**Kick-off: titration sample changer**

Laboratories that test oils for acid and base number still pipette, weigh and titrate by hand. We will offer them a benchtop robot that works through a shift's samples alone. We expect to sell 50 a year, and works cost must stay under €9,000.

In one run, at least 16 samples wait in open beakers. For each, a fresh pipette tip carries a portion into a second beaker. There the portion is weighed to 5 mg, titrated and sucked out, and the tools are rinsed.

Given sizes:
- Beakers: 120 ml, 39.5 mm across the foot, 41 at the mouth, 114 high.
- Tips: 10 ml, 165 mm long, socket 21.5, collar 26 across and 27 high.

Targets:
- Each of the two tool positions, titration and pipetting, carries 1.5 kg.
- Any beaker is under its tool within 15 s, and a tool reaches the beaker's floor within another 10 s.
- Bench space is 650 mm wide and 800 deep, plugs and hoses included, with 1,000 of height. The waste container may stand beside it.
- Mass is under 40 kg, so that two people can place it.
- Mains is 100 to 240 V, at most 115 W. Electrical safety follows IEC 61010-1.
- It works from 5 to 45 °C, under splashes of oil, propan-2-ol, toluene and dilute potassium hydroxide. Half a litre spilled must not reach drives or electrics.
- The operator lifts all beakers on and off together, without tools, and can stop all motion from the front.
- A technician reaches the mains electronics without taking mechanics apart.

Our own shop mills, turns, prints and assembles. Regular suppliers cover castings of every kind, forgings, extrusions, plastic and rubber moulding, sheet metal, springs, gears, glass, coatings and circuit boards.

---

**What one run asks for**

Sixteen samples mean 32 beakers and 16 tips. I plan for 40 and 20, which leaves room for blanks and standards. The tools differ: one pipettes, the other carries electrode, stirrer, nozzles and suction tip. The awkward demand is weighing in the titration beaker.

**A turning rack over one balance**

A gantry over a fixed rack would need a gripper to carry open beakers to the balance. A turning rack brings every titration beaker over one balance.

A single row of 16 wide titration places (63 mm pitch) and 16 samples (47) needs a radius of 280 and a disc about 636 across. With towers and plugs behind it, the machine would be about 850 deep. I use three rings instead: titration at radius 202, samples at 150, tips at 110. The disc is 480 across.

**Two towers, one above the other's reach**

One arm with both tools would push the electrode into the rack whenever the pipette goes down. So two towers stand behind the rack, 29 degrees apart, each with a lift and a swinging arm. The arms are 110 and 112 long and pivot 196 from the rack's axis.

The right head sits 111 higher. With both lifts up, its arm stays 8.5 above the left head's cover. When it goes down for a tip, it passes beside that head with only 2.7 to spare, so this is a tight spot. The play and tilt of both carriages have to be summed against it before release.

**How far the tools travel**

With the right lift up, a fitted tip ends about 463 above the bench, 35 over the tips in the ring. A sample beaker's floor lies at 249, so the pipette needs 214. The stroke is 235.

The titration head goes down to a beaker's rim only in the outer row. Over the samples it would meet the tip ring, so software limits it there.

**Turning the rack**

Forty full beakers with rack and carriers have an inertia of about 0.3 kg m². The rack turns at 40 deg/s (0.70 rad/s), because half a turn at 20 deg/s would take 9 s, too long after a lift's 8.6 s. Reaching that speed in 0.2 s takes 0.3 × 0.70 / 0.2 = 1.05 N m.

A 0.42 N m stepper, run at 1.2 of its 1.7 A, has about 0.3 N m. Through two 5:1 toothed belts it gives 7.5 N m before losses. One step is 0.072 degrees, or 0.25 mm at the outer row. A single 25:1 belt stage would need a 400-tooth wheel, 255 across, which is wider than the frame's nose. Slots tension both belts.

**Lifts that stay up without power**

Carriage and payload weigh about 40 N. Seating a tip takes more, so I size for 100 N. On a Tr12 x 3 screw at 30% efficiency that is 100 × 3 / (2π × 0.3) = 160 N mm, against about 300 from the same motor at 1.2 A and low speed. At 25 mm/s the screw turns at 500 rpm. A belt lift would be faster but would hang on its brake alone. This screw holds by itself only while nut friction stays above about 0.09, and a carriage that sinks after a stop could trap a hand. So each lift motor has a brake that a spring closes when the current goes, at some cost in money and power. Without any friction the 40 N would turn the screw with 40 × 3 / 2π = 19 N mm; the brake holds 100. It is 28 long and fits into the 33 between motor and drum.

A tool acts up to 207 in front of the screw. At the full 100 N that is 20.7 N m. The ball bushes are 63 apart on two 10 mm rods, so each sees about 165 N and is rated for 372.

**One swing head for both sides**

A payload of 1.5 kg at 112 mm has 0.019 kg m². Reaching 55 deg/s in 0.1 s takes 0.18 N m, plus the drag of hoses. A 0.12 N m stepper, run at 0.8 of its 1 A, gives 1.9 N m through 18:72 and 18:90 gears before losses, at 183 rpm. The output bearings are 29 apart. Seating a tip with 100 N loads each with 100 × 112 / 29 = 390 N, and the smaller one takes roughly 600 N at rest.

Both sides use the same gearbox, which serves the cost aim. So do steppers that count from optical home switches instead of encoders.

The riser under the right head is steel, because aluminium would bend three times as far. The transfer arm is polypropylene (PP) with a stiffener.

**Weighing without lifting the rack**

A full rack weighs about 8.5 kg; cell, carrier and pedestal weigh far less. So the balance rises. An eccentric lifts it by 8: 3 to reach the beaker's carrier and 5 to free it. At both ends the eccentric stands at dead centre, so the motor can be off while weighing.

Beaker, liquid, carrier and pedestal come to about 290 g, which suits a 400 g cell that reads 1 mg. A spring in the pedestal gives way under a knock, and the pan lands on the tray at about 10 N.

**Keeping liquid out**

The tray is PP, thermoformed, with a drain. If the drain blocks, the tray holds 6 mm over its floor, about 0.8 litres, before it runs over at a notch. That notch lies below the tray's screws, the balance's chimney and the collar at the hub. The pan's skirt overlaps the balance's chimney by 2 even when raised.

Rack plates are routed PP, carriers are turned acetal and the titration insert is PTFE. The rack's pins stand in radial slots, because PP grows more than the aluminium hub. Exposed aluminium is painted or powder coated against alkali, and so are the towers' foot plates, whose edges show, and the balance's draught tube. Seats and contact faces are masked.

**Frame and processes at fifty a year**

The chassis joins spindle, towers and tray. I have it sand cast in A356 with 5 mm walls and 1.5 degrees of draft, then milled on deck and rim. A welded box would need the same milling after more fitting, and a die-casting tool doesn't pay at 50.

The plinth is laser-cut, bent aluminium sheet on a steel base plate. Aluminium saves about 4 kg in its top alone. The towers are a sawn extrusion.

Caps and swing covers come to 100 each a year. A €10,000 mould over three years would add €33 to each, so they are printed in PA12.

**Mains, leads and hoses**

An enclosed 24 V, 4.5 A supply sits with the main board on a drawer at the rear. An earthed hood covers the inlet, the mains wires and the supply's mains terminals. The stop button faces the operator at the front of the plinth's drum; under the tray it would sit about 125 behind the edge, where it is hard to see. It opens the 24 V feed to the drives, and the lifts' brakes close.

Leads and rinse tubes reach the moving heads through energy chains. Feed and waste hoses leave at the plinth's sides, away from the inlet.

**Assembly and service**

The balance goes onto the base plate first, and the welded drum, with the stop button in its wall, is lowered over it. Spindle, belts and finished towers go into the chassis, which is bolted to four pillars. The drawer, tray, hub and rack follow.

The drawer pulls out by about 220 with its leads connected. Hatches open to the belts and to each lift's driver board. One captive thumb screw frees the rack.

**Check against the brief**

- Samples: met, 20 against 16.
- Payload 1.5 kg: met by motors and bearings on paper. Bending of the PP arms and the force to seat a tip are to be tested.
- Beaker under tool in 15 s: met on paper. From a tool down in a beaker the lift takes 8.6 s. Half a turn at 40 deg/s takes 4.5 s, and the arm's full swing of 2.1 s falls within it: 8.6 + 4.5 = 13.1 s. At 20 deg/s it would be 17.6 s. Whether full beakers slop is to be tested.
- Down in 10 s: met, 214 / 25 = 8.6 s.
- Space: met. About 555 of 650 wide, 730 of 800 deep with stop button, plugs and hoses, and 880 of 1,000 high with the right lift up.
- Mass: about 32 kg by estimate, to be weighed.
- Weighing to 5 mg: the cell reads 1 mg; draughts and vibration are to be tested. The cell must also survive 10 N, 2.5 times its rating; its maker has to confirm that, or the spring must be softer.
- Emptying and rinsing: to be tested. Set 20 lower, the suction tip reaches a beaker's floor, and three nozzles aim at electrode, stirrer and buret tip.
- Power: to be tested. The supply's full 108 W would draw about 120 W at 90% efficiency, so the controller must switch on no load that would take their sum over 100 W, which draws about 111 W of the 115 allowed. That rule isn't in the model yet.
- IEC 61010-1 and 5 to 45 °C: to be tested. A driven lift can press a hand with 300 × 2π × 0.3 / 3 = 188 N plus its weight, so a guard or a lower stall threshold has to be worked out.
- Spill of half a litre: not yet met. The tray holds about 0.8 litres, and PTFE washers seal its three screws, but the towers have open slots at their sides. The slots need lip seals that let the carriage pass. Their section has to be worked out, and their drag must stay well below the (300 - 160) × 2π × 0.3 / 3 = 88 N that a lift has to spare while it seats a tip.
- Splashes: to be tested. Toluene swells PP in standing contact. It also swells the swing heads' NBR shaft seals, which must be changed to FKM.
- Rack off without tools, access to electronics, stop at the front: met.
- Cost: not costed; all parts and hours have to be priced against the €9,000. Shared swing heads, open-loop steppers, printed covers and the sand casting serve it.

The model that follows doesn't have the towers' lip seals or the FKM shaft seals yet. These, the sum of the carriages' play and tilt, and the protection of hands hold up its release.

design.py (build123d, millimetres) builds the pieces and their assembly, and ends with product, the parts list, where each made piece names the folder of its shop programs. Its other words: bodies: what moves as one, the first standing still; joins: how the copies of a body hold; joints: a tree, each at 0 in the pose drawn; stops: copies that meet at the end of a range; loops: pins that close a linkage; couples: gears, screws, belts and cables; followers: pushed along until they touch; springs: their two ends; cables: drawn only; order: each copy with the way it comes from, and how far; show: about six seconds of the product at work; beside: lies by the product; yearly: how many are made in a year; spec: the ratings, loads, sizes and flows of such a product; drives: what moves each axis; tools: tool points with their payload. Part 1 of 5:

FILE: design.py
"""Titration sample changer: a turntable, two lift towers with swing heads, and a balance under the rack."""

import math
from collections import defaultdict

from build123d import *


# Threads: pitch, clearance hole, counterbore
PITCH = {3: 0.5, 4: 0.7, 5: 0.8, 6: 1, 8: 1.25, 10: 1.5, 12: 1.75}
CLEAR = {3: 3.4, 4: 4.5, 5: 5.5, 6: 6.6}
COUNTERBORE = {3: 6.5, 4: 8, 5: 10, 6: 11}
LEAD_IN = 0.4
PRESS, JOURNAL, RING_FIT = 0.02, 0.005, 0.01  # interference of a pressed seat and of a bearing's inner ring (k5); play of a sliding ring, and grip of a pressed outer one (M7)
BOND = 0.02  # play of a ball bush in its H7 seat, which retaining compound fills
HOSE_D, TUBE_D, UNION = 6, 3, (12, 18)  # pump hose 6 x 4 and rinse tube 3 x 2; a hose union's nut and length
CLINCH = {4: (5.4, 7.9, 2), 6: (8.7, 11, 4)}  # self-clinching nuts: hole, body, height
CLINCH_STANDOFF = 4.2
TUBE_PORT, PORT_SEAL = (7.5, 9), (3, 1, 0.8)  # M6 ports: depth of thread and floor; their O-ring's bore, cord and squeezed height

# Plinth: a round drum with a square tail under the towers
DRUM_R, DRUM_TOP, DRUM_GAP, DRUM_WALL, DRUM_LID = 252, 92, 3, 2, 3
TAIL_X, TAIL_Y, TAIL_BEND, TAIL_RETURN = 170, 385, 8, 30
TAIL_START = math.sqrt(DRUM_R**2 - TAIL_X**2)
WALL_H = DRUM_TOP - DRUM_LID - DRUM_GAP
FOOT_H, BASE_T, BASE_INSET = 11, 3, 4
BASE_TOP = FOOT_H + BASE_T
FEET = [(-226, -10), (226, -10), (-152, 350), (152, 350)]
NOTCH_TURN, NOTCH_ARC, NOTCH_H, LEVEL_AT, LEVEL = 3.5, 14, 9, (-155, 250), (15, 8)  # for the front feet's spanner, and the bull's-eye level
PILLARS = [(-108, 20), (108, 20), (-152, 300), (152, 300)]
PILLAR_D, PILLAR_H = 20, DRUM_TOP - DRUM_LID - BASE_TOP
HARNESS_HOLE, HARNESS_D = (0, 235), 70
BULKHEAD_Y, BULKHEAD_GAP, BULKHEAD_NOTCH = 178, 0.5, (150, 24, 12)
PANEL_Y, PANEL_W, PANEL_TOP, REAR_SCREW_X, REAR_SCREW_Z = TAIL_Y + DRUM_WALL, 320, DRUM_TOP - DRUM_LID - 0.5, 150, (33, 59)
DRAWER_W, DRAWER_Y, DRAWER_Z, EAR_Z, DAM_Y, DAM_H = 272, 184, 24, 27, PANEL_Y + 1, 15
INLET_X, INLET_CUT, INLET_SCREWS, PANEL_Z = -105, (47.5, 27.5), 20, 56  # IEC 60320 C14 inlet with switch and fuse
PANEL_SOCKETS, SOCKET_D = (30, 55, 80, 105), 12  # mini-DIN: 6 pins for the PC, then three serial buses of 8 pins
VENTS, VENT_PITCH, VENT, VENT_X = 6, 9, (4, 36), -22
SUPPLY_AT, SUPPLY, SUPPLY_HOLES, SUPPLY_STEP = (-70, 254), (97, 129, 30), (77, 105), 17
HOOD_T, HOOD_X, HOOD_Y, HOOD_TOP, HOOD_GAP = 1.5, (-133, -78.5), (294, 383), 72, 0.5  # over all that carries mains
HOOD_FOOT, HOOD_SCREWS, HOOD_WIRE, HOOD_NOTCH = (-62, 346), [(-69.5, 354), (-69.5, 375)], (334, 6, 9), (12, 5)
BIN, BIN_BASE, BIN_WALL, BIN_TURN, BIN_AT, BIN_LIP, BIN_PLAY = (120, 180), 112, 1.5, 53.5, (308.5, -42), 60, 1  # for stripped tips, behind the rack
INLET_EARTH, PANEL_EARTH, BASE_EARTH, DRUM_EARTH, DECK_EARTH = (-92, 366), (-30, 352), (-150, 250), (-100, 335), (0, 250)  # studs

# Boards
BOARD_T, BOARD_LIFT = 1.6, 6
MAIN_AT, MAIN, MAIN_HOLES = (65, 280), (140, 100), [(x, y) for x in (-65, 0, 65) for y in (-45, 45)]
MAIN_PLUGS = {"supply": (-60, 22), "turntable": (-49, -43), "weighing": (-26, -43), "left lift": (-49, -31), "left swing": (-26, -31), "right lift": (22, -43), "right swing": (46, -43),
              "reader": (48, -31), "left beaker": (62, -16), "right beaker": (62, -3), "cell": (61, 11), "left pump": (-56, 43), "right pump": (-43, 43), "left stirrer": (32, 15), "right stirrer": (45, 15),
              "stop": (-32, 43), "pc": (-20, 43), "bus 1": (16, 43), "bus 2": (33, 43), "bus 3": (50, 43)}
DRIVER, DRIVER_HOLES = (44, 33), [(-18, 0), (18, 0)]
DRIVER_PLUGS = {"bus": (-7, -12), "motor": (4, 12), "home": (11, -12), "brake": (14, 12)}
BASE_DRIVERS = {"turntable": (30, 207), "weighing": (85, 207)}
READER, READER_HOLES, READER_PLUG = (64, 44), [(-27, 0), (27, 0)], (0, -17)
CODE_R, CODE_PITCH, CODE = 88, 16, (0, 2, 4)  # all magnets south pole down: at this pitch their field is reversed over an empty place
CODE_PLACES = [(i * CODE_PITCH, j * CODE_PITCH / 2) for j in (-1, 1) for i in (-1, 0, 1)]

# Chassis
DECK_Z, DECK_T, CHASSIS_WALL, CHASSIS_DRAFT = 209, 8, 5, 1.5
CHASSIS_H = DECK_Z - DRUM_TOP
NOSE_R, NOSE_FLAT, SHOULDER_X, SHOULDER_Y, CHASSIS_REAR, CHASSIS_CORNER = 95, 40, 140, (175, 220), 364, 22
LUG_R, LUG_T, SPOT_D, SPOT_DEEP = 13, 7, 20, 1
DECK_WIRES = [(-14, -47), (0, 56)]
HATCH_T, BELT_HATCH_AT, BELT_HATCH, BELT_WINDOW, BELT_HATCH_SCREWS = 2, (100, 51), (128, 78), (104, 62, 10), [(-58, 0), (58, 0)]
BUTTON_Z, BUTTON_D, BUTTON_HOLE, BUTTON_TRAVEL, BUTTON_CURVE = 47, 16, 16.5, 4, 0.25  # the stop button faces the operator, in the drum's front; its nut bridges the curve of the wall
HOSE_CLIP_AT, HOSE_CLIP = (323, 78), (10, 1.2, 11, 16)  # on each shoulder; a P-clip's width and thickness, and the way from its hose to its screw and its end

# Turntable drive
HOUSING_D, HOUSING_FLANGE, HOUSING_PCD, HOUSING_BELOW = 48, (68, 6), 57, 59
SPINDLE_D, SPINDLE_COLLAR, SPINDLE_FOOT, SPINDLE_TOP, SPINDLE_NOSE, SPINDLE_THREAD = 20, 26, 113, 270, (12, 8), 16
KEY, KEY_DEEP = (6, 14), (3.5, 2.8)  # DIN 6885: width and length; depth in shaft and hub
HUB_Z, HUB_D, HUB_BOSS, HUB_DISC, HUB_SKIRT, HUB_RECESS = 220, 144, 40, 7, (136, 227), (32, 3)
RACK_PINS, RACK_PIN_D, HOME_R = [(55, 0), (-45, 0)], 6, 46
DRIVE_Z, DRIVE_T, DRIVE_PLATE, DRIVE_POSTS, DRIVE_POST_H = 157, 4, (92, 54, 188), [(x, y) for x in (-36, 36) for y in (66, 172)], 45
COUNTER_D, COUNTER_FLANGE, COUNTER_PCD, COUNTER_H, COUNTER_PILOT, COUNTER_FOOT = 28, (46, 4), 37, 30, 26, 113
BELT_SLACK, BELT_TAKE_UP = 7.5, 2  # each pair of pulleys closes so far that its belt passes over either flange
# Belts: pitch, width, teeth, back, pitch line, tooth depth, small and large pulley
FIRST_BELT, SECOND_BELT = (2, 6, 112, 0.38, 0.25, 0.7, 16, 80), (3, 9, 110, 0.8, 0.38, 1.15, 16, 80)
FIRST_BELT_Z, SECOND_BELT_Z = 138.5, 120
# Flats for set screws: shaft, from, to, depth
SPINDLE_FLAT, COUNTER_FLAT = (SPINDLE_D, 125, 135, 1), (8, 125, 149, 0.5)

# Drip tray
TRAY_R, TRAY_H, TRAY_T, TRAY_DRAFT = 247, 17, 3, 1
PLATEAU, PLATEAU_H, COLLAR_R, COLLAR_H = (116, 126), 10, (60, 62), 22
TRAY_POST_R, CHIMNEY, CHIMNEY_H, CHIMNEY_HOLE = 80, (14, 17), 19, 18
DRAIN_R, DRAIN_TURN, DRAIN_D, DRAIN_BORE, DRAIN_FLANGE, DRAIN_HOSE, DRAIN_L = 215, 150, 14, 9, (22, 3), 12, 23
OVERFLOW_TURN, OVERFLOW_W, OVERFLOW_H = 135, 60, 9

# Pipette tip of 10 mL, 165 long. It hangs in the ring by the shoulder of its collar, which is 27 high; its barrel is given at the ring and at the upper plate
PIPETTE_SOCKET, PIPETTE_COLLAR, PIPETTE_BARREL = 21.5, 26, (14.5, 11.5)

# Rack
RACK_D, RACK_TURN, PLACES, INNER_TURN, EDGE = 480, 4.2, 20, -5.4, 1
LOWER_Z, LOWER_T, UPPER_Z, UPPER_T, RING_Z, RING_T = 240, 8, 310, 10, 391, 10
OUTER_R, INNER_R, TIP_R, OUTER_HOLE, INNER_HOLE = 202, 150, 110, 46, 42.5
RING_HOLE, TIP_HOLE = (d + 0.5 for d in PIPETTE_BARREL)
SEAT_HOLE, DRAIN_HOLE = 48, 34
RING_D, RING_BORE, RACK_BORE = 250, 128, 130
POST_R, POST_TURN, POST_D, SPACER_R, SPACER_TURNS = 85, 45, 14, 128, (27, 63)
CARRIER_D, CARRIER_RIM, CARRIER_FLOOR, CARRIER_BELOW, CARRIER_POCKET = 54, 8, 1, 10, (41, 49)
BEAKER_D, BEAKER_H = (39.5, 41), 114
EMPTY_OUTER, LOADED_INNER, WEIGHED = 4, (1, 5, 6, 9, 11, 14, 15, 17, 18), 2
HANDLE_FOOT, HANDLE_WAIST, HANDLE_KNOB, HANDLE_H = (68, 10), 34, (48, 20), 64
HANDLE_BORE, HANDLE_SCREW_R, CLAMP_HEAD, CLAMP_L, CLAMP_THREAD, RACK_FOOT_H = (SPINDLE_D + 0.4, 44), 26, (30, 8), 54, 12, 16
HOLDER, HOLDER_SCREWS = (56, 28, 14), [(-22, 0), (22, 0)]
PIN_SLOT = (RACK_PIN_D + 1.2, RACK_PIN_D + 0.2)  # length and width; they lie radially, so that the plate can grow and shrink over the hub's pins

# Towers: origin on the lead screw's axis at the deck, +y away from the rack
TOWER_TURN, TOWER_R, STROKE = 14.5, 291, 235
LIFT_DOWN = {"left": 42, "right": 68}
TOWER_W, TOWER_FACE, TOWER_REAR, TOWER_WALL, TOWER_CORNER = 84, -33, 59, 3, 4
PANEL_T, PANEL_LIP, PANEL_FOOT, PROFILE_FRONT = 1.5, 8, 1, -17
END_T, HEAD_Z, PANEL_SCREW_X = 12, 364, 14
PORTS, PORT_W, SIDE_RIB = [(x, y) for x in (-36, 36) for y in (26, 53)], 9, (5, 18)
GUARD_Y, GUARD_W, GUARD_PLAY, GUARD_LIP, SENSOR_NOTCH, SWITCH_NOTCH = 24, 63, 0.3, 3, (23, 9, 5), (16, 13)
CLIP_X, CLIP_HEIGHTS, CLIP = 10.5, (36, 90), (12, 1, 4.4, 2.6)  # the sensor's lead on the front panel; a clip's base, wall and opening
TOWER_BOLTS, TOWER_DOWEL, TOWER_WIRES = [(-32, -21), (32, -21), (-22, 48), (22, 48)], (20, 32), (0, 44)
ROD_X, ROD_D, ROD_SEAT, BUSH = 24, 10, 8, (19, 29)
SCREW_D, SCREW_LEAD, SCREW_END, NUT, NUT_FLANGE, NUT_SCREWS = 12, 3, -18, (18, 25), (20, 36, 5), [(0, -14), (0, 14)]  # Tr12 x 3
BELL_D, BELL_H, BELL_PILOT, COUPLING, COUPLING_Z = 56, 44, (30, 3), (19, 25), -31.5
LIFT_BRAKE = (32, 28)  # diameter and length, behind the lift's motor
SLIDER_W, SLIDER_Y, SLIDER_H, WING_T, LIFT_FLAG, LIFT_FLAG_SEAT = 72, (-24, 20), 92, 6, (17, 15), 6.5
WING_PLAY = 0.1  # of the slider's wings between the yoke's cheeks
BUFFER_D, BUFFER_T, BUFFER_GAP = 18, 8, 0.5
SLIDER_Z = END_T + BUFFER_T + BUFFER_GAP + STROKE
YOKE_W, YOKE_Y, YOKE_Z, YOKE_BAR, CHEEK_T, CHEEK_REAR, CHEEK_SCREWS = 96, (-49, -36.5), 42, (42, 64), 5, -16, (8, 44)
MOUNT_W, MOUNT_T, MOUNT_SCREW_X, MOUNT_SCREW_Z, MOUNT_ABOVE = 50, 6, 14, 10, 122
HEAD_RISE = {"left": 15, "right": 126}
CAP_W, CAP_Y, CAP_H, CAP_WALL, CAP_ROUND = 90, (-38, 62), 39, 2.5, 5
SADDLE, SADDLE_TUNNEL, SADDLE_Z, SADDLE_X = (3, 5.5, 10), (2.5, 4), 391, 20  # on the cap's rear, for the ties of all that enters the chain
KNOB_Y, KNOB_Z, KNOB_D, KNOB_OUT = -5, (306, 346), 18, (11, 19)
SENSOR_SCREWS, BEAKER_SENSOR, WINDOW_Z, WINDOW_D = [(x, z) for x in (-12.5, 12.5) for z in (157, 175)], (34, 6.5, 64), 129, 10
TOWER_BOARD_Z, TOWER_BOARD_LIFT, SWING_SOCKET, PUMP_SOCKET, STIRRER_SOCKET, PUMP_SOCKET_D = 255, 8, (-20, 300), (-18, 165), (22, 200), 10
TOWER_HATCH, TOWER_WINDOW, TOWER_HATCH_SCREWS = (60, 60), (50, 40, 4), [(0, -25), (0, 25)]
PUMP, PUMP_Z, PUMP_PORT_Z, PUMP_SCREW_X, DISTRIBUTOR_Z, DISTRIBUTOR_SCREW_X = (34, 36, 76), 70, 18, 22, 335, 17
DISTRIBUTOR, DISTRIBUTOR_PORTS, GALLERY_D = (48, 22, 28), (-11, 0, 11), 3
STRIPPER_T, STRIPPER_Z, STRIPPER_Y, STRIPPER_DROP, STRIPPER_SCREWS, STRIPPER_OUT, STRIPPER_FRONT, STRIPPER_GAP = 4, 292, (-13, 11), 44, (254, 272), 120, -58, PIPETTE_COLLAR - 2

# Energy chain
LINKS, LINK_PITCH, LINK_BEND, LINK_W, LINK_INSIDE, LINK_H, LINK_EYE, LINK_PIN = 12, 30.5, 36, 61, 50, 23, 9.5, 6
CHAIN_R = LINK_PITCH / 2 / math.sin(math.radians(LINK_BEND / 2))
CHAIN_FRONT = YOKE_Y[0] - LINK_H / 2
CHAIN_REAR = CHAIN_FRONT + 2 * CHAIN_R
CHAIN_FOOT, CHAIN_FOOT_X, CHAIN_FIXED_Z, CHAIN_PIN_Z = 3, 36, HEAD_Z + CAP_H + 13, 126
CHAIN_SCREWS = [(x, z) for x in (-17.5, 17.5) for z in (98, 116)]
LEAD_X, LEAD_D, TIE_Z = -5, 4, 107  # the swing head's lead, and its tie on the chain's bracket

# Swing heads: origin on the swing axis at the underside of the base
SWING_R, SWING_W, SWING_BASE, SWING_H, COVER_WALL, COVER_ROUND = 196, 82, 14, 85, 2.5, 3
SWING_Y = SWING_R - TOWER_R
SWING_REAR = YOKE_Y[0] - SWING_Y
COVER_SCREWS, COVER_PIN, COVER_LEAD = [(-34, 39), (34, 39), (0, -35)], (6, 0), (LEAD_X, 31)
LEAD_SLOT, LEAD_COLLAR = (14, 6), (2, 3)  # wall and height
MODULE, PINION, FIRST_WHEEL, OUTPUT_WHEEL, BACKLASH, GEAR_W = 0.5, 18, 72, 90, 0.04, 5
OUTPUT_Z, FIRST_Z, GEAR_PLATE_Z, GEAR_PLATE_T, GEAR_PLATE_R, GEAR_PLATE_Y = 20, 27, 38, 10, 37.5, (-29.5, 42.5)
PINION_TURN, MOTOR_TURN = 52, 172  # lines of centres: output to pinion shaft, pinion shaft to motor
GEAR_POSTS, GEAR_POST_D, SPIGOT, SWING_BOARD_Y = [(-30, -8), (30, -8), (-28, 28)], 9, (6, 3), -12.5
SHAFT_D, ARM_FLANGE, ARM_SCREW_R, ARM_GAP, FLAG_R = 12, (42, 6), 13, 1.5, 18
SHAFT_FLAT, STOP_R, STOP_PIN, STOP_PIN_L, STOP_ARC, STOP_GROOVE = (SHAFT_D, 14.75, 20.75, 0.5), 16.5, 5, 16, (26, 149), (6, 4)
FLAG_TURN = {"left": 225, "right": 326}
ARM_TURN, ARM_RANGE = {"left": 176, "right": 27}, {"left": [0, 84], "right": [-117, 0]}

# Arms: +x from the swing axis to the tool
ARM_HUB, ARM_FLOOR, INSERT_SCREW_Z = 39, 3.6, -8.5
TITRATION_R, TITRATION_T, NECK_W, HEAD_D = 110, 14, 30, 68
INSERT_D, INSERT_BODY, INSERT_BOSS, INSERT_FLANGE, INSERT_H, NOZZLE_R, NOZZLE_TURN = 61, 54, 46, 3, 20, 21, -10
NOZZLE_LEAN, JOINT_R, PORT_R, TIP_TURN, PORT_TURNS = 14, 7, 13.5, 250, (305, 185)  # all that the head carries, with a propeller of 20, enters a beaker's mouth of 39
JOINT_D, JOINT_TAPER = 14.5, 10  # ground joint ISO 383, size 14
TIP_D, TIP_BELOW, TIP_ABOVE, GLAND_H = 4, 114, 66, 12
TRANSFER_R, TRANSFER_T, SWEEP, SWEEP_TURN, TRANSFER_BACK = 112, 16, 44, 18, 13
STIFFENER_T, STIFFENER_R, STIFFENER_OFF, STIFFENER_TURN, STIFFENER_INNER, STIFFENER_ARC = 10, 55, 24, -17, 43, (-92, -13)
STIFFENER_SCREWS = [(52, -70), (66, -26)]  # radius and angle
ADAPTER_NECK, ADAPTER_CONE = (16, 18), (PIPETTE_SOCKET + 0.5, 26)

# Balance: origin under the pedestal on top of its plate, +x away from the rack's axis
BALANCE_Z, BALANCE_T, BALANCE_X, BALANCE_W, BALANCE_POSTS = 25, 6, (-193, 0), 90, [(-10, -37), (-10, 37), (-186, 0)]
CELL_X, CELL_W, CELL_H, CELL_LIFT, LOAD_PIN, CELL_SEAT, CELL_SCREW_SEAT = (-105, 25), 56, 45, 2, 4, 2, 4.5
GUIDE_T, GUIDE_W, GUIDE_ROD_Y, GUIDE_ROD, CELL_BUSH, ROD_SPIGOT, CELL_SCREWS = 24, 84, 29, (8, 64), 15, 6, [(-10, 38.5), (10, 38.5)]
CAM_D, CAM_T, CAM_THROW, CAM_Z, CAM_X, CAM_POCKET = 24, 8, 4, 25, -126, (38, 15, 5)
BRACKET_X, BRACKET_T, BRACKET_W, BRACKET_H, BRACKET_SCREW_Y = -140, 8, 62, 48, 25
WEIGH_FLAG, PAN_D, PAN_H, PAN_T, PAN_Z, DRAUGHT_TUBE = (37.5, 8), 38, 17, 5, 235, (25, 21, DECK_Z - DRUM_TOP - 0.5)
STEM_D, STEM_SPIGOT, PAN_SOCKET, STEM_FLANGE, STEM_PILOT = 8, 5, 3.8, (12.6, 2), (10, 3)
CUP_D, CUP_BORE, CUP_FLOOR, LID_BORE, LID_DEEP, LID_T = 16, 13, 3, 9, 4, 1.5
SPRING_WIRE, SPRING_D, SPRING_COILS, SPRING_FREE, SPRING_FITTED = 0.8, 12, 7, 42, 24  # 6.5 N as fitted, 10 N with the raised pan pressed down on the tray

# Waste canister
CANISTER_AT, CANISTER_TURN, CANISTER = (-380, -80), -15.5, (128, 285, 345)
CANISTER_CAP, CANISTER_RIDGE, CANISTER_EYE, CANISTER_PANELS = (58, 30), (32, 100, 256, 402), (168, 86, 40), [(78, 106), (186, 86)]
CAP_PLACE, VENT_PLACE = Location((0, 32, 386), (17, 0, 0)), Location((0, 268, 408), (-28, 0, 0))

# Steppers to NEMA 17 and 14: side, length, hole pitch, shaft length, flat length, depth of the holes
NEMA17, NEMA14, MOTOR_PILOT, MOTOR_SHAFT = (42.3, 40, 31, 24, 15, 4.5), (35, 28, 26, 22, 0, 4), 22, 5
# Bearings: bore, outside, width, outside of the inner ring
BEARINGS = {"6004": (20, 42, 12, 27), "608": (8, 22, 7, 12.5), "6801": (12, 21, 5, 14.9), "688": (8, 16, 5, 10.6)}
SWITCH_HOLES = [(-3.5, 7), (3.5, 7)]


def polar(r, angle, centre=(0, 0)):
    return centre[0] + r * math.cos(math.radians(angle)), centre[1] + r * math.sin(math.radians(angle))


def circle_of(r, count, start=0):
    return [polar(r, start + 360 * k / count) for k in range(count)]


def square_of(pitch, centre=(0, 0), other=None):
    return [(centre[0] + x * pitch / 2, centre[1] + y * (other or pitch) / 2) for x in (-1, 1) for y in (-1, 1)]


def moved(place, points):
    return [tuple((place * Pos(*p)).position)[:2] for p in points]


def seat(code, pressed=False):
    """Bore and depth for a bearing's outer ring. One ring of each bearing is tight and the other slides; the two shoulders of each shaft face opposite ways."""
    return BEARINGS[code][1] + (-RING_FIT if pressed else RING_FIT), BEARINGS[code][2]


def belt_span(pitch, width, teeth, back, line, depth, small, large):
    """Distance between the pulleys at which the belt is taut."""
    r1, r2, span = small * pitch / math.tau, large * pitch / math.tau, teeth * pitch / 3
    for _ in range(30):
        a = math.asin((r1 - r2) / span)
        span += (teeth * pitch - 2 * span * math.cos(a) - r1 * (math.pi + 2 * a) - r2 * (math.pi - 2 * a)) / 2
    return round(span, 2)


def swing_to(radius, arm):
    """Angle between the rack's axis and the tool, seen from the swing axis, that brings the tool over a row."""
    return math.degrees(math.acos((SWING_R**2 + arm**2 - radius**2) / (2 * SWING_R * arm)))


def rack_angle(radius, arm):
    """Angle between the swing axis and that tool, seen from the rack's axis."""
    return math.degrees(math.acos((SWING_R**2 + radius**2 - arm**2) / (2 * SWING_R * radius)))


COUNTER_Y = belt_span(*SECOND_BELT)
TABLE_MOTOR_Y = COUNTER_Y + belt_span(*FIRST_BELT)
WEIGH_TURN = 90 - TOWER_TURN - rack_angle(OUTER_R, TRANSFER_R)
WEIGH_AT = polar(OUTER_R, WEIGH_TURN)
TRANSFER_IN = swing_to(OUTER_R, TRANSFER_R) - 90 - ARM_TURN["right"]
TITRATE_IN = 270 - swing_to(OUTER_R, TITRATION_R) - ARM_TURN["left"]
PINION_AT = polar(MODULE * (PINION + OUTPUT_WHEEL) / 2, PINION_TURN)
SWING_MOTOR_AT = polar(MODULE * (PINION + FIRST_WHEEL) / 2, MOTOR_TURN, PINION_AT)
TOWER = {"left": Rot(0, 0, TOWER_TURN) * Pos(0, TOWER_R, DECK_Z), "right": Rot(0, 0, -TOWER_TURN) * Pos(0, TOWER_R, DECK_Z)}
BALANCE = Pos(*WEIGH_AT, BALANCE_Z) * Rot(0, 0, WEIGH_TURN)
TABLE_SWITCH = Pos(0, -HOME_R, DECK_Z) * Rot(0, 0, -90)
SWING_SWITCH = Pos(0, -FLAG_R, GEAR_PLATE_Z) * Rot(0, 0, 90) * Rot(180, 0, 0)
LIFT_SWITCH = Pos(*LIFT_FLAG, HEAD_Z) * Rot(0, 180, 0)
GUIDE_FACE = CELL_X[0] + CELL_SEAT
WEIGH_SWITCH = Pos(GUIDE_FACE + 6, WEIGH_FLAG[0], 0) * Rot(0, 0, -90)
TRAY_POSTS = circle_of(TRAY_POST_R, 3, 30)
DRAIN_AT = polar(DRAIN_R, DRAIN_TURN)
HANDLE_SCREWS = circle_of(HANDLE_SCREW_R, 3, 90)
RING_POSTS = circle_of(POST_R, 4, INNER_TURN + POST_TURN)
RACK_SPACERS = [p for turn in SPACER_TURNS for p in circle_of(SPACER_R, 4, INNER_TURN + turn)]
HOLDER_PLACE = Pos(0, CODE_R, 0)
BELT_HATCHES = [Pos(0, BELT_HATCH_AT[0]) * Rot(0, 0, turn) * Pos(NOSE_R, 0) * Rot(0, -CHASSIS_DRAFT, 0) * Pos(0, 0, BELT_HATCH_AT[1]) * Rot(0, 90, 90) for turn in (0, 180)]
BUTTON_PLACE = Rot(0, 0, -90) * Pos(DRUM_R, 0, BUTTON_Z) * Rot(0, 90, 90)
HOSE_CLIPS = {side: Pos(0, HOSE_CLIP_AT[0]) * Rot(0, 0, turn) * Pos(SHOULDER_X, 0) * Rot(0, -CHASSIS_DRAFT, 0) * Pos(0, 0, HOSE_CLIP_AT[1]) * Rot(0, 90, 270 - turn) for side, turn in (("left", 180), ("right", 0))}
BIN_PLACE = Rot(0, 0, BIN_TURN) * Pos(*BIN_AT)
BIN_LIPS, SHELF = [BIN_PLACE * Rot(0, 0, turn) for turn in (0, -90)], BIN_BASE / 2 + BIN_PLAY - DRUM_LID
SADDLES = (-SADDLE_X, *DISTRIBUTOR_PORTS, SADDLE_X)
TOWER_HATCH_PLACE = Pos(0, TOWER_REAR, TOWER_BOARD_Z) * Rot(-90, 0, 0)
GUIDE_X = GUIDE_FACE - GUIDE_T / 2
BRACKET_SCREWS = [(BRACKET_X + BRACKET_T / 2, y) for y in (-BRACKET_SCREW_Y, BRACKET_SCREW_Y)]
GUIDE_RODS = [(GUIDE_X, -GUIDE_ROD_Y), (GUIDE_X, GUIDE_ROD_Y)]
RODS = [(-ROD_X, 0), (ROD_X, 0)]
CHAIN_FOOT_SCREWS = [(-CHAIN_FOOT_X, CHAIN_REAR), (CHAIN_FOOT_X, CHAIN_REAR)]
LOW, HIGH = (Align.CENTER, Align.CENTER, Align.MIN), (Align.CENTER, Align.CENTER, Align.MAX)
FACING = {"+z": Rot(0, 0, 0), "-z": Rot(180, 0, 0), "+x": Rot(0, 90, 0), "-x": Rot(0, -90, 0), "+y": Rot(-90, 0, 0), "-y": Rot(90, 0, 0)}


def on(face, level, points):
    """Places on a face that looks toward `face`; the points give the two other coordinates, in the order x, y, z."""
    k = "xyz".index(face[1])
    return [Pos(*p[:k], level, *p[k:]) * FACING[face] for p in map(tuple, points)]


def hole(places, d, depth, lead_in=0):
    with Locations(*places):
        Cylinder(d / 2, depth, align=HIGH, mode=Mode.SUBTRACT)
        if lead_in:
            Cone(d / 2, d / 2 + lead_in, lead_in, align=HIGH, mode=Mode.SUBTRACT)


def tapped(places, d, depth, blind=True):
    hole(places, d, depth)
    if blind:
        hole(places, d - PITCH[d], depth + 3 * PITCH[d])


def reamed(places, d, depth):
    """A blind seat for a pin, drilled on past the reamer."""
    hole(places, d - PRESS, depth, LEAD_IN)
    hole(places, d - 0.2, depth + 1.5)


def countersunk(places, d, depth):
    hole(places, CLEAR[d], depth, (2.24 * d - CLEAR[d]) / 2)


def counterbored(places, d, depth, sunk):
    hole(places, CLEAR[d], depth)
    hole(places, COUNTERBORE[d], sunk)


def tube_port(places):
    """The fitting's nose squeezes an O-ring on the flat floor when its shoulder seats."""
    hole(places, 6, TUBE_PORT[0])
    hole(places, 6 - PITCH[6], TUBE_PORT[1])


def bent_edge(t, height):
    """Section of a flange that is bent up, to an inner radius of t, where a sheet ends at the origin."""
    with BuildSketch(mode=Mode.PRIVATE) as flange:
        with Locations((0, 2 * t)):
            Circle(2 * t)
            Circle(t, mode=Mode.SUBTRACT)
            Rectangle(2 * t, 2 * t, align=(Align.MIN, Align.MAX), mode=Mode.INTERSECT)
        with Locations((t, 2 * t)):
            Rectangle(t, height - 2 * t, align=(Align.MIN, Align.MIN))
    return flange.sketch


def section(points, broken=0):
    """Half section of a round piece from (radius, z) points, anticlockwise; square outer corners are chamfered by `broken`."""
    corners = []
    for a, b, c in zip(points[-1:] + points, points, points[1:] + points[:1]):
        u, v = Vector(*b) - Vector(*a), Vector(*c) - Vector(*b)
        size = min(broken, 0.4 * u.length, 0.4 * v.length) if len(b) == 2 and b[0] and u.cross(v).Z > 0 and abs(u.dot(v)) < 1e-6 else 0
        size = math.floor(size * 10 + 1e-6) / 10
        corners += [Vector(*b) - u.normalized() * size, Vector(*b) + v.normalized() * size] if size else [Vector(*b[:2])]
    with BuildSketch(Plane.XZ, mode=Mode.PRIVATE) as half:
        Polygon(*[(p.X, p.Y) for p in corners], align=None)
    return half.sketch


def steps(start, *lengths):
    """Outline of a stepped round from z = start: (diameter, z where it ends) for each step."""
    ends = [start, *(z for _, z in lengths)]
    return [p for (d, z), before in zip(lengths, ends) for p in ((d / 2, before), (d / 2, z))]


def shaft_flat(d, start, end, deep):
    with Locations((d / 2, 0, start)):
        Box(2 * deep, d, end - start, align=LOW, mode=Mode.SUBTRACT)


def solid(outline):
    return [(0, outline[0][1]), *outline, (0, outline[-1][1])]


def gear(teeth):
    """Involute spur gear, 20 degrees, with a tooth on +x."""
    pitch, pressure = MODULE * teeth / 2, math.radians(20)
    base, tip, root = pitch * math.cos(pressure), pitch + MODULE, pitch - 1.25 * MODULE
    involute = lambda r: math.tan(math.acos(min(base / r, 1))) - math.acos(min(base / r, 1))
    half = lambda r: math.degrees((math.pi * MODULE / 2 - BACKLASH) / (2 * pitch) + involute(pitch) - involute(r))
    flank = [max(base, root), (max(base, root) + tip) / 2, tip]
    edges = []
    for k in range(teeth):
        a, after = 360 * k / teeth, 360 * (k + 1) / teeth
        for side in (-1, 1):
            edges.append(Edge.make_three_point_arc(*[polar(r, a + side * half(r)) for r in flank]))
            if root < base:
                edges.append(Edge.make_line(polar(root, a + side * half(base)), polar(base, a + side * half(base))))
        edges.append(Edge.make_line(polar(tip, a - half(tip)), polar(tip, a + half(tip))))
        edges.append(Edge.make_line(polar(root, a + half(root)), polar(root, after - half(root))))
    face = Face(Wire(edges))
    return face if face.normal_at().Z > 0 else -face


# ---------------------------------------------------------------- plinth and chassis


def plinth_outline(inset):
    with BuildSketch(mode=Mode.PRIVATE) as plan:
        Circle(DRUM_R - inset)
        with Locations((0, (TAIL_Y - inset) / 2)):
            Rectangle(2 * (TAIL_X - inset), TAIL_Y - inset)
        fillet(plan.vertices().group_by(Axis.Y)[-1], TAIL_BEND + DRUM_WALL - inset)
    return plan.sketch


def make_base_plate():
    with BuildPart() as plate:
        extrude(plinth_outline(BASE_INSET), BASE_T)
        hole(on("+z", BASE_T, PILLARS), CLEAR[6], BASE_T)
        hole(on("+z", BASE_T, FEET), CLINCH[6][0], BASE_T)
        hole(on("+z", BASE_T, moved(BALANCE, BALANCE_POSTS) + [BASE_EARTH]), CLEAR[4], BASE_T)
    return plate.part


def make_pillar():
    with BuildPart() as pillar:
        revolve(section(solid(steps(0, (PILLAR_D, PILLAR_H))), LEAD_IN))
        tapped(on("+z", PILLAR_H, [(0, 0)]) + on("-z", 0, [(0, 0)]), 6, 14)
    return pillar.part


DRUM_OPENING = 2 * math.degrees(math.asin(TAIL_X / DRUM_R))
NOTCH_STARTS = (NOTCH_TURN - NOTCH_ARC / 2, 180 - NOTCH_TURN - NOTCH_ARC / 2)


def make_drum_wall():
    strip = lambda height: section([(DRUM_R - DRUM_WALL, 0), (DRUM_R, 0), (DRUM_R, height), (DRUM_R - DRUM_WALL, height)])
    with BuildPart() as wall:
        revolve(strip(WALL_H).rotate(Axis.Z, 90 + DRUM_OPENING / 2), revolution_arc=360 - DRUM_OPENING)
        for start in NOTCH_STARTS:
            revolve(strip(NOTCH_H).rotate(Axis.Z, start), revolution_arc=NOTCH_ARC, mode=Mode.SUBTRACT)
        hole([BUTTON_PLACE], BUTTON_HOLE, DRUM_WALL + 1)
    return wall.part


def make_drum_top():
    """Its rear edge roofs the rear panel and is turned up, so that what leaks from the towers runs off at the sides, away from the inlet.
    The tip bin stands on a shelf under the stripper, between two lips and the chassis."""
    with BuildPart() as top:
        extrude(plinth_outline(0), DRUM_LID)
        with BuildSketch(BIN_PLACE):
            with Locations((SHELF, 0)):
                RectangleRounded(3 * SHELF, 2 * SHELF, 10, align=(Align.MAX, Align.CENTER))
        extrude(amount=DRUM_LID)
        for lip in BIN_LIPS:
            extrude(lip * (Plane.XZ * Pos(SHELF, 0) * bent_edge(DRUM_LID, DAM_H)), BIN_LIP / 2, both=True)
        Box(PANEL_W, DAM_Y, DRUM_LID, align=(Align.CENTER, Align.MIN, Align.MIN))
        extrude(Plane.YZ * Pos(DAM_Y, 0) * bent_edge(DRUM_LID, DAM_H), PANEL_W / 2, both=True)
        hole(on("+z", DRUM_LID, PILLARS), CLEAR[6], DRUM_LID)
        hole(on("+z", DRUM_LID, [HARNESS_HOLE]), HARNESS_D, DRUM_LID)
        hole(on("+z", DRUM_LID, [DRUM_EARTH]), CLEAR[4], DRUM_LID)
        hole(on("+z", DRUM_LID, [WEIGH_AT]), DRAUGHT_TUBE[0] - 1.7, DRUM_LID)
    return top.part


BULKHEAD_H = DRUM_TOP - DRUM_LID - BASE_TOP - BULKHEAD_GAP


def make_bulkhead():
    """Lies flat. It keeps the warm air of supply and boards out of the balance's room; the notch passes the leads of balance and stop button."""
    width = 2 * (math.sqrt((DRUM_R - DRUM_WALL)**2 - (BULKHEAD_Y + DRUM_WALL)**2) - BULKHEAD_GAP)
    x, wide, high = BULKHEAD_NOTCH
    with BuildPart() as bulkhead:
        with BuildSketch():
            Rectangle(width, BULKHEAD_H, align=(Align.CENTER, Align.MIN))
            with Locations((x, 0)):
                RectangleRounded(wide, 2 * high, 3, mode=Mode.SUBTRACT)
        extrude(amount=DRUM_WALL)
    return bulkhead.part


def make_tail_side():
    """Built as the right side of the plinth's tail; turned over, it is the left one."""
    with BuildPart() as side:
        with BuildSketch():
            with Locations((0, TAIL_Y)):
                RectangleRounded(2 * TAIL_X, TAIL_Y, TAIL_BEND + DRUM_WALL, align=(Align.CENTER, Align.MAX))
            with Locations((0, TAIL_Y - DRUM_WALL)):
                RectangleRounded(2 * (TAIL_X - DRUM_WALL), TAIL_Y, TAIL_BEND, align=(Align.CENTER, Align.MAX), mode=Mode.SUBTRACT)
            with Locations((TAIL_X - TAIL_RETURN, TAIL_START + 0.1)):
                Rectangle(TAIL_X, TAIL_Y, align=(Align.MIN, Align.MIN), mode=Mode.INTERSECT)
        extrude(amount=WALL_H)
        hole(on("+y", TAIL_Y, [(REAR_SCREW_X, z - DRUM_GAP) for z in REAR_SCREW_Z]), CLINCH[4][0], DRUM_WALL)
    return side.part


REAR_SCREWS = [(x, z) for x in (-REAR_SCREW_X, REAR_SCREW_X) for z in REAR_SCREW_Z]
INLET_HOLES = [(INLET_X, PANEL_Z - INLET_SCREWS), (INLET_X, PANEL_Z + INLET_SCREWS)]


SUPPLY_SCREWS = square_of(SUPPLY_HOLES[0], SUPPLY_AT, SUPPLY_HOLES[1])
DRAWER_STANDOFFS = moved(Pos(*MAIN_AT), MAIN_HOLES) + [p for at in BASE_DRIVERS.values() for p in moved(Pos(*at), DRIVER_HOLES)]


def make_rear_panel():
    """Built at its place. It is a drawer that slides out on its front lip with supply and boards; cool air and the rear feet's spanner pass under it."""
    t, floor = DRUM_WALL, lambda points: on("+z", DRAWER_Z, points)
    front, rear = DRAWER_Y + 2 * t, PANEL_Y - 2 * t
    with BuildPart() as panel:
        with BuildSketch(Plane.XZ.offset(-PANEL_Y)):
            with Locations((0, EAR_Z)):
                RectangleRounded(PANEL_W, PANEL_TOP - EAR_Z, 3, align=(Align.CENTER, Align.MIN))
            with Locations((INLET_X, PANEL_Z)):
                RectangleRounded(*INLET_CUT, 1, mode=Mode.SUBTRACT)
            with Locations((VENT_X, PANEL_Z)), GridLocations(VENT_PITCH, 0, VENTS, 1):
                SlotOverall(VENT[1], VENT[0], rotation=90, mode=Mode.SUBTRACT)
        extrude(amount=t)
        extrude(Plane.YZ * Pos(rear, DRAWER_Z - t) * bent_edge(t, EAR_Z - DRAWER_Z + t), DRAWER_W / 2, both=True)
        with Locations((0, front, DRAWER_Z)):
            Box(DRAWER_W, rear - front, t, align=(Align.CENTER, Align.MIN, Align.MAX))
        extrude(Plane.YZ * Pos(front, DRAWER_Z) * Rot(0, 0, 180) * bent_edge(t, DRAWER_Z - BASE_TOP), DRAWER_W / 2, both=True)
        hole(on("+y", PANEL_Y, INLET_HOLES) + floor(SUPPLY_SCREWS), CLEAR[3], t)
        hole(on("+y", PANEL_Y, REAR_SCREWS) + floor([INLET_EARTH, PANEL_EARTH]), CLEAR[4], t)
        hole(on("+y", PANEL_Y, [(x, PANEL_Z) for x in PANEL_SOCKETS]), SOCKET_D + 0.3, t)
        hole(floor(DRAWER_STANDOFFS), CLINCH_STANDOFF, t)
        hole(floor(HOOD_SCREWS), CLINCH[4][0], t)
    return panel.part


def make_mains_hood():
    """Built at its place on the drawer, which earths it through its foot. It shuts in the inlet, the mains wires and the supply's mains terminals, and parts them from all other leads."""
    t, (left, right), (front, rear) = HOOD_T, HOOD_X, HOOD_Y
    high, start, corner = HOOD_TOP - DRAWER_Z, front + 2 * t, (Align.MIN, Align.MIN, Align.MIN)
    down = lambda plane, at, height: plane * Pos(at, HOOD_TOP) * Rot(0, 0, 180) * bent_edge(t, height)
    with BuildPart() as hood:
        with Locations((left + 2 * t, start, HOOD_TOP - t)):
            Box(right - left - 4 * t, rear - start, t, align=corner)
        extrude(down(Plane.XZ.offset(-start), left + 2 * t, high - HOOD_GAP), rear - start, dir=(0, 1, 0))
        extrude(down(Plane.XZ.rotated((0, 0, 180)).offset(start), 2 * t - right, high - 2 * t), rear - start, dir=(0, 1, 0))
        extrude(down(Plane.YZ.offset(left + 2 * t), start, high - HOOD_GAP), right - left - 4 * t, dir=(1, 0, 0))
        extrude(Plane.XZ.rotated((0, 0, 180)).offset(HOOD_FOOT[1]) * Pos(-right - t, DRAWER_Z) * bent_edge(t, 3 * t), rear - HOOD_FOOT[1], dir=(0, 1, 0))
        with Locations((right + t, HOOD_FOOT[1], DRAWER_Z)):
            Box(HOOD_FOOT[0] - right - t, rear - HOOD_FOOT[1], t, align=corner)
        with Locations((*SUPPLY_AT, DRAWER_Z)):  # it stands astride the supply
            Box(SUPPLY[0] + 2 * HOOD_GAP, SUPPLY[1] + 2 * HOOD_GAP, SUPPLY_STEP + HOOD_GAP, align=LOW, mode=Mode.SUBTRACT)
            with Locations((0, -SUPPLY_STEP / 2)):
                Box(SUPPLY[0] + 2 * HOOD_GAP, SUPPLY[1] - SUPPLY_STEP + 2 * HOOD_GAP, SUPPLY[2] + HOOD_GAP, align=LOW, mode=Mode.SUBTRACT)
        with Locations((right, HOOD_WIRE[0], DRAWER_Z)):  # for the supply's earth wire
            Box(4 * t, *HOOD_WIRE[1:], align=LOW, mode=Mode.SUBTRACT)
        with Locations((INLET_X, rear, HOOD_TOP)):  # passes the inlet's upper nut
            Box(HOOD_NOTCH[0], 2 * HOOD_NOTCH[1], 4 * t, mode=Mode.SUBTRACT)
        hole(on("+z", DRAWER_Z + t, HOOD_SCREWS), CLEAR[4], t)
    return hood.part


def hatch(size, *holes):
    with BuildPart() as plate:
        with BuildSketch():
            RectangleRounded(*size, 5)
        extrude(amount=HATCH_T)
        for d, points in holes:
            hole(on("+z", HATCH_T, points), CLEAR[d], HATCH_T)
    return plate.part


def make_belt_hatch():
    """One on each side of the chassis, for the belts, the motors and the towers' bolts."""
    return hatch(BELT_HATCH, (4, BELT_HATCH_SCREWS))


def chassis_outline(inset):
    nose, wide, slide = NOSE_R - inset, SHOULDER_X - inset, inset * math.tan(math.radians(22.5))
    side = [(nose, -nose), (nose, SHOULDER_Y[0] + slide), (wide, SHOULDER_Y[1] + slide), (wide, CHASSIS_REAR - inset)]
    with BuildSketch(mode=Mode.PRIVATE) as plan:
        with BuildLine():
            Polyline(*side, *[(-x, y) for x, y in side[::-1]], close=True)
        make_face()
        fillet(plan.vertices().group_by(Axis.Y)[0], nose - NOSE_FLAT / 2)
        fillet([v for v in plan.vertices() if v.Y > SHOULDER_Y[1] - 1], CHASSIS_CORNER - inset)
        fillet([v for v in plan.vertices() if abs(v.Y - side[1][1]) < 0.01], CHASSIS_CORNER + inset)
    return plan.sketch


def chassis_level(z, wall=0):
    return Pos(0, 0, z) * chassis_outline(wall + z * math.tan(math.radians(CHASSIS_DRAFT)))


def chassis_room(below):
    """The hollow under the deck, drawn on `below` the rim."""
    with BuildPart(mode=Mode.PRIVATE) as room:
        extrude(chassis_level(-below, CHASSIS_WALL), CHASSIS_H - DECK_T + below, dir=(0, 0, 1), taper=CHASSIS_DRAFT)
        fillet(room.edges().group_by(Axis.Z)[-1], 4)
    return room.part


def chassis_body(stock=0):
    """The outside of the casting, with `stock` on deck and rim."""
    with BuildPart(mode=Mode.PRIVATE) as body:
        extrude(chassis_level(-stock), CHASSIS_H + 2 * stock, dir=(0, 0, 1), taper=CHASSIS_DRAFT)
        for x, y in PILLARS:
            with BuildSketch(Plane.XY.offset(-stock)):
                with Locations((x - math.copysign(LUG_R, x), y)):
                    SlotCenterToCenter(2 * LUG_R, 2 * (LUG_R + stock * math.tan(math.radians(CHASSIS_DRAFT))))
            extrude(amount=LUG_T + stock, taper=CHASSIS_DRAFT)
        fillet([e for e in body.edges().filter_by(GeomType.LINE) if abs(e.center().Z - LUG_T) < 0.01 and e.length > 1.5 * LUG_R and abs(e.tangent_at(0.5).Y) > 0.99], 2.5)
    return body.part


def belt_windows():
    with BuildPart(mode=Mode.PRIVATE) as windows:
        with BuildSketch(*map(Plane, BELT_HATCHES)):
            RectangleRounded(*BELT_WINDOW)
        extrude(amount=2 * CHASSIS_WALL, both=True)
    return windows.part


TOWER_BOLT_PLACES = [p for tower in TOWER.values() for p in moved(tower, TOWER_BOLTS)]
SPOT_FACES = TOWER_BOLT_PLACES + DRIVE_POSTS + [DECK_EARTH]


def make_chassis():
    top = lambda points: on("+z", CHASSIS_H, points)
    with BuildPart() as chassis:
        add(chassis_body())
        add(chassis_room(1), mode=Mode.SUBTRACT)
        add(belt_windows(), mode=Mode.SUBTRACT)
        tapped([place * Pos(*p) for place in BELT_HATCHES for p in BELT_HATCH_SCREWS] + list(HOSE_CLIPS.values()), 4, CHASSIS_WALL + 1, False)
        hole(on("+z", LUG_T, PILLARS), CLEAR[6], LUG_T)
        hole(top([(0, 0)]), HOUSING_D, DECK_T, LEAD_IN)
        tapped(top(circle_of(HOUSING_PCD / 2, 4, 45) + TRAY_POSTS), 4, DECK_T, False)
        tapped(top(moved(TABLE_SWITCH, SWITCH_HOLES) + moved(HOLDER_PLACE, READER_HOLES)), 3, DECK_T, False)
        hole(top(DECK_WIRES), 10, DECK_T, LEAD_IN)
        countersunk(top(DRIVE_POSTS + [DECK_EARTH]), 4, DECK_T)
        hole(top(TOWER_BOLT_PLACES), CLEAR[6], DECK_T)
        hole(on("-z", CHASSIS_H - DECK_T, SPOT_FACES), SPOT_D, SPOT_DEEP)
        for tower in TOWER.values():
            hole(top(moved(tower, [(0, 0)])), BELL_D, DECK_T, LEAD_IN)
            hole(top(moved(tower, [TOWER_WIRES])), 16, DECK_T, LEAD_IN)
            hole(top(moved(tower, [TOWER_DOWEL])), 4.2, DECK_T, LEAD_IN)
    return chassis.part


# ---------------------------------------------------------------- turntable


def make_spindle_housing():
    bore, width = seat("6004")
    flange, top = HOUSING_FLANGE
    with BuildPart() as housing:
        outside = steps(-HOUSING_BELOW, (HOUSING_D - 0.5, -DECK_T), (HOUSING_D - 0.04, 0), (flange, top))
        inside = steps(-HOUSING_BELOW, (seat("6004", True)[0], width - HOUSING_BELOW), (37, top - width), (bore, top))
        revolve(section(outside + inside[::-1], LEAD_IN))
        hole(on("+z", top, circle_of(HOUSING_PCD / 2, 4, 45)), CLEAR[4], top)
    return housing.part


HUB_H = LOWER_Z - HUB_Z
SPINDLE_CLIPS = (DECK_Z - HOUSING_BELOW - 1.3, LOWER_Z - HUB_RECESS[1])
KEY_Z = HUB_Z + 1.5 + KEY[1] / 2


def make_spindle():
    """Built at its height over the bench. Its nose leads the rack on, and centres it while it is turned until it drops over the hub's pins."""
    top = DECK_Z + HOUSING_FLANGE[1]
    with BuildPart() as spindle:
        outline = steps(SPINDLE_FOOT, (SPINDLE_D - RING_FIT, top - BEARINGS["6004"][2]), (SPINDLE_D + JOURNAL, top), (SPINDLE_COLLAR, HUB_Z), (SPINDLE_D - 0.02, SPINDLE_TOP - SPINDLE_NOSE[1]))
        revolve(section(solid(outline + [(SPINDLE_NOSE[0] / 2, SPINDLE_TOP)]), 1))
        tapped(on("+z", SPINDLE_TOP, [(0, 0)]), 8, SPINDLE_THREAD)
        hole(on("+z", SPINDLE_TOP, [(0, 0)]), 8, 1, LEAD_IN)
        for z in SPINDLE_CLIPS:  # grooves for circlips DIN 471
            revolve(section([(9.5, z), (11, z), (11, z + 1.3), (9.5, z + 1.3)]), mode=Mode.SUBTRACT)
        with BuildSketch(Plane.YZ.offset(SPINDLE_D / 2 - KEY_DEEP[0])):
            with Locations((0, KEY_Z)):
                SlotOverall(KEY[1], KEY[0], rotation=90)
        extrude(amount=5, mode=Mode.SUBTRACT)
        shaft_flat(*SPINDLE_FLAT)
    return spindle.part


def make_hub():
    skirt, disc = HUB_SKIRT[1] - HUB_Z, HUB_H - HUB_DISC
    with BuildPart() as hub:
        revolve(section([(SPINDLE_D / 2, 0), (HUB_BOSS / 2, 0), (HUB_BOSS / 2, disc), (HUB_SKIRT[0] / 2, disc), (HUB_SKIRT[0] / 2, skirt), (HUB_D / 2, skirt), (HUB_D / 2, HUB_H), (SPINDLE_D / 2, HUB_H)]))
        hole(on("+z", HUB_H, [(0, 0)]), *HUB_RECESS)
        hole(on("-z", 0, [(0, 0)]), SPINDLE_D, 1, 0.6)
        Box(SPINDLE_D / 2 + KEY_DEEP[1], KEY[0], HUB_H, align=(Align.MIN, Align.CENTER, Align.MIN), mode=Mode.SUBTRACT)
        hole(on("+z", HUB_H, RACK_PINS), RACK_PIN_D - PRESS, HUB_DISC, LEAD_IN)
        hole(on("+z", HUB_H, [(0, -HOME_R)]), 2.5 - PRESS, HUB_DISC, LEAD_IN)
    return hub.part

def make_drive_plate():
    """Its slots tighten the second belt, the motor's slots the first."""
    width, front, rear = DRIVE_PLATE
    with BuildPart() as plate:
        with BuildSketch():
            with Locations((0, (front + rear) / 2)):
                RectangleRounded(width, rear - front, 6)
            for points, d, slack in ((DRIVE_POSTS, CLEAR[4], 1), (square_of(NEMA17[2], (0, TABLE_MOTOR_Y)), CLEAR[3], -1), ([(0, TABLE_MOTOR_Y)], MOTOR_PILOT + 0.4, -1)):
                with Locations(*[(x, y + slack * (BELT_SLACK - BELT_TAKE_UP) / 2) for x, y in points]):
                    SlotCenterToCenter(BELT_SLACK + BELT_TAKE_UP, d, rotation=90, mode=Mode.SUBTRACT)
        extrude(amount=DRIVE_T)
        hole(on("+z", DRIVE_T, [(0, COUNTER_Y)]), COUNTER_PILOT + 0.3, DRIVE_T)
        tapped(on("+z", DRIVE_T, moved(Pos(0, COUNTER_Y), circle_of(COUNTER_PCD / 2, 4, 45))), 4, DRIVE_T, False)
    return plate.part


def make_countershaft_housing():
    bore, width = seat("608")
    with BuildPart() as housing:
        outside = steps(-3, (COUNTER_PILOT, 0), COUNTER_FLANGE, (COUNTER_D, COUNTER_H))
        inside = steps(-3, (bore, width - 3), (18, COUNTER_H - width), (bore, COUNTER_H))
        revolve(section(outside + inside[::-1], LEAD_IN))
        hole(on("+z", COUNTER_FLANGE[1], circle_of(COUNTER_PCD / 2, 4, 45)), CLEAR[4], COUNTER_FLANGE[1])
    return housing.part


COUNTER_CLIP = DRIVE_Z - 3 - 0.9


def make_countershaft():
    """Built at its height over the bench."""
    top = DRIVE_Z + COUNTER_H
    with BuildPart() as shaft:
        revolve(section(solid(steps(COUNTER_FOOT, (8 - 0.02, COUNTER_CLIP), (8 + JOURNAL, top), (11.5, top + 3))), LEAD_IN))
        revolve(section([(3.8, COUNTER_CLIP), (5, COUNTER_CLIP), (5, COUNTER_CLIP + 0.9), (3.8, COUNTER_CLIP + 0.9)]), mode=Mode.SUBTRACT)
        shaft_flat(*COUNTER_FLAT)
    return shaft.part


def tray_form(t, rise=0):
    """Underside of the tray (t = 0) or its inside (t = the wall), as (radius, z) from the collar to the rim."""
    lean = TRAY_DRAFT / TRAY_H
    return [(COLLAR_R[0] + t - rise * (COLLAR_R[1] - COLLAR_R[0]) / (COLLAR_H - PLATEAU_H), COLLAR_H + rise), (COLLAR_R[1] + t, PLATEAU_H + t), (PLATEAU[0] + 0.4 * t, PLATEAU_H + t), (PLATEAU[1] + 0.4 * t, t),
            (TRAY_R - TRAY_DRAFT - t + t * lean, t), (TRAY_R - t + rise * lean, TRAY_H + rise)]


def chimney_form(t):
    top, foot = (r - TRAY_T + 0.9 * t for r in CHIMNEY)
    return [(0, t - TRAY_T), (foot, t - TRAY_T), (foot, t), (top, CHIMNEY_H - TRAY_T + t), (0, CHIMNEY_H - TRAY_T + t)]


def make_drip_tray():
    """It drains through its nipple. If that is blocked it runs over at the notch, which lies lower than screws, chimney and collar."""
    with BuildPart() as tray:
        with BuildSketch(Plane.XZ) as half:
            Polygon(*tray_form(0), *tray_form(TRAY_T)[::-1], align=None)
            fillet([v for v in half.vertices() if v.X > TRAY_R - 2 and v.Y < 1], 4)
            fillet([v for v in half.vertices() if TRAY_R - 5 < v.X < TRAY_R - 3 and abs(v.Y - TRAY_T) < 0.01], 2.5)
        revolve()
        upright = Axis((*WEIGH_AT, 0), (0, 0, 1))
        revolve(Pos(*WEIGH_AT) * section(chimney_form(TRAY_T)), upright)
        fillet(tray.edges().filter_by(GeomType.CIRCLE).filter_by_position(Axis.Z, CHIMNEY_H - 0.1, CHIMNEY_H + 0.1), TRAY_T)
        revolve(Pos(*WEIGH_AT) * section(chimney_form(0)), upright, mode=Mode.SUBTRACT)
        hole(on("+z", CHIMNEY_H, [WEIGH_AT]), CHIMNEY_HOLE, TRAY_T)
        hole(on("+z", PLATEAU_H + TRAY_T, TRAY_POSTS), 5, TRAY_T)
        hole(on("+z", TRAY_T, [DRAIN_AT]), DRAIN_D, TRAY_T)
        with Locations(Rot(0, 0, OVERFLOW_TURN) * Pos(TRAY_R, 0, OVERFLOW_H)):
            Box(6 * TRAY_T, OVERFLOW_W, TRAY_H, align=LOW, mode=Mode.SUBTRACT)
    return tray.part


def make_drain_nipple():
    """Welded under the tray, flush with its floor."""
    barb = [(DRAIN_HOSE / 2, -DRAIN_L), (DRAIN_HOSE / 2 + 0.75, 6 - DRAIN_L), (DRAIN_HOSE / 2 + 0.75, 7 - DRAIN_L)]
    with BuildPart() as nipple:
        revolve(section(barb + steps(7 - DRAIN_L, (DRAIN_HOSE, -DRAIN_FLANGE[1]), (DRAIN_FLANGE[0], 0), (DRAIN_D - 0.1, TRAY_T)) + steps(-DRAIN_L, (DRAIN_BORE, TRAY_T))[::-1]))
    return nipple.part


# ---------------------------------------------------------------- rack


def rack_disc(d, bore, t):
    return section([(bore / 2, 0), (d / 2, 0), (d / 2, t - EDGE), (d / 2 - EDGE, t), (bore / 2, t)])


def make_lower_rack_plate():
    top = lambda points: on("+z", LOWER_T, points)
    with BuildPart() as plate:
        revolve(rack_disc(RACK_D, SPINDLE_D + 0.2, LOWER_T))
        hole(top(circle_of(OUTER_R, PLACES)), SEAT_HOLE, LOWER_T, LEAD_IN)
        hole(top(circle_of(INNER_R, PLACES, INNER_TURN)), DRAIN_HOLE, LOWER_T)
        hole(on("-z", 0, [(0, 0)]), SPINDLE_D + 0.2, LOWER_T, EDGE)
        with BuildSketch():
            with Locations(*RACK_PINS):
                SlotOverall(*PIN_SLOT)
        extrude(amount=LOWER_T, mode=Mode.SUBTRACT)
        chamfer(plate.edges(Select.LAST).group_by(Axis.Z)[0], EDGE)
        hole(top(RACK_SPACERS), CLEAR[4], LOWER_T)
        countersunk(on("-z", 0, HANDLE_SCREWS), 4, LOWER_T)
        countersunk(top(moved(HOLDER_PLACE, HOLDER_SCREWS)), 4, LOWER_T)
    return plate.part


def make_upper_rack_plate():
    top = lambda points: on("+z", UPPER_T, points)
    with BuildPart() as plate:
        revolve(rack_disc(RACK_D, RACK_BORE, UPPER_T))
        hole(top(circle_of(OUTER_R, PLACES)), OUTER_HOLE, UPPER_T, LEAD_IN)
        hole(top(circle_of(INNER_R, PLACES, INNER_TURN)), INNER_HOLE, UPPER_T, LEAD_IN)
        hole(top(circle_of(TIP_R, PLACES, INNER_TURN)), TIP_HOLE, UPPER_T)
        countersunk(top(RACK_SPACERS) + on("-z", 0, RING_POSTS), 4, UPPER_T)
    return plate.part


def make_tip_ring():
    with BuildPart() as ring:
        revolve(rack_disc(RING_D, RING_BORE, RING_T))
        hole(on("+z", RING_T, [(0, 0)]), RING_BORE, RING_T, EDGE)
        hole(on("+z", RING_T, circle_of(TIP_R, PLACES, INNER_TURN)), RING_HOLE, RING_T, LEAD_IN)
        countersunk(on("+z", RING_T, RING_POSTS), 4, RING_T)
    return ring.part


def rack_post(length):
    with BuildPart() as post:
        revolve(section(solid(steps(0, (POST_D, length))), LEAD_IN))
        tapped(on("+z", length, [(0, 0)]) + on("-z", 0, [(0, 0)]), 4, 14)
    return post.part


def make_rack_spacer():
    return rack_post(UPPER_Z - LOWER_Z - LOWER_T)


def make_ring_post():
    return rack_post(RING_Z - UPPER_Z - UPPER_T)


def make_rack_foot():
    """On the bench it keeps carriers and magnet holder off the ground."""
    with BuildPart() as foot:
        revolve(section(solid(steps(0, (POST_D, RACK_FOOT_H))), LEAD_IN))
        countersunk(on("-z", 0, [(0, 0)]), 4, RACK_FOOT_H)
    return foot.part


def make_rack_handle():
    """Screwed to the lower plate, it carries the rack. The clamp screw is wound through its thread once, and is then captive."""
    with BuildPart() as handle:
        revolve(section(solid(steps(0, HANDLE_FOOT, (HANDLE_WAIST, HANDLE_H - HANDLE_KNOB[1]), (HANDLE_KNOB[0], HANDLE_H))), 2))
        hole(on("-z", 0, [(0, 0)]), *HANDLE_BORE, LEAD_IN)
        tapped(on("+z", HANDLE_H, [(0, 0)]), 8, HANDLE_H - HANDLE_BORE[1], False)
        tapped(on("-z", 0, HANDLE_SCREWS), 4, HANDLE_FOOT[1], False)
    return handle.part
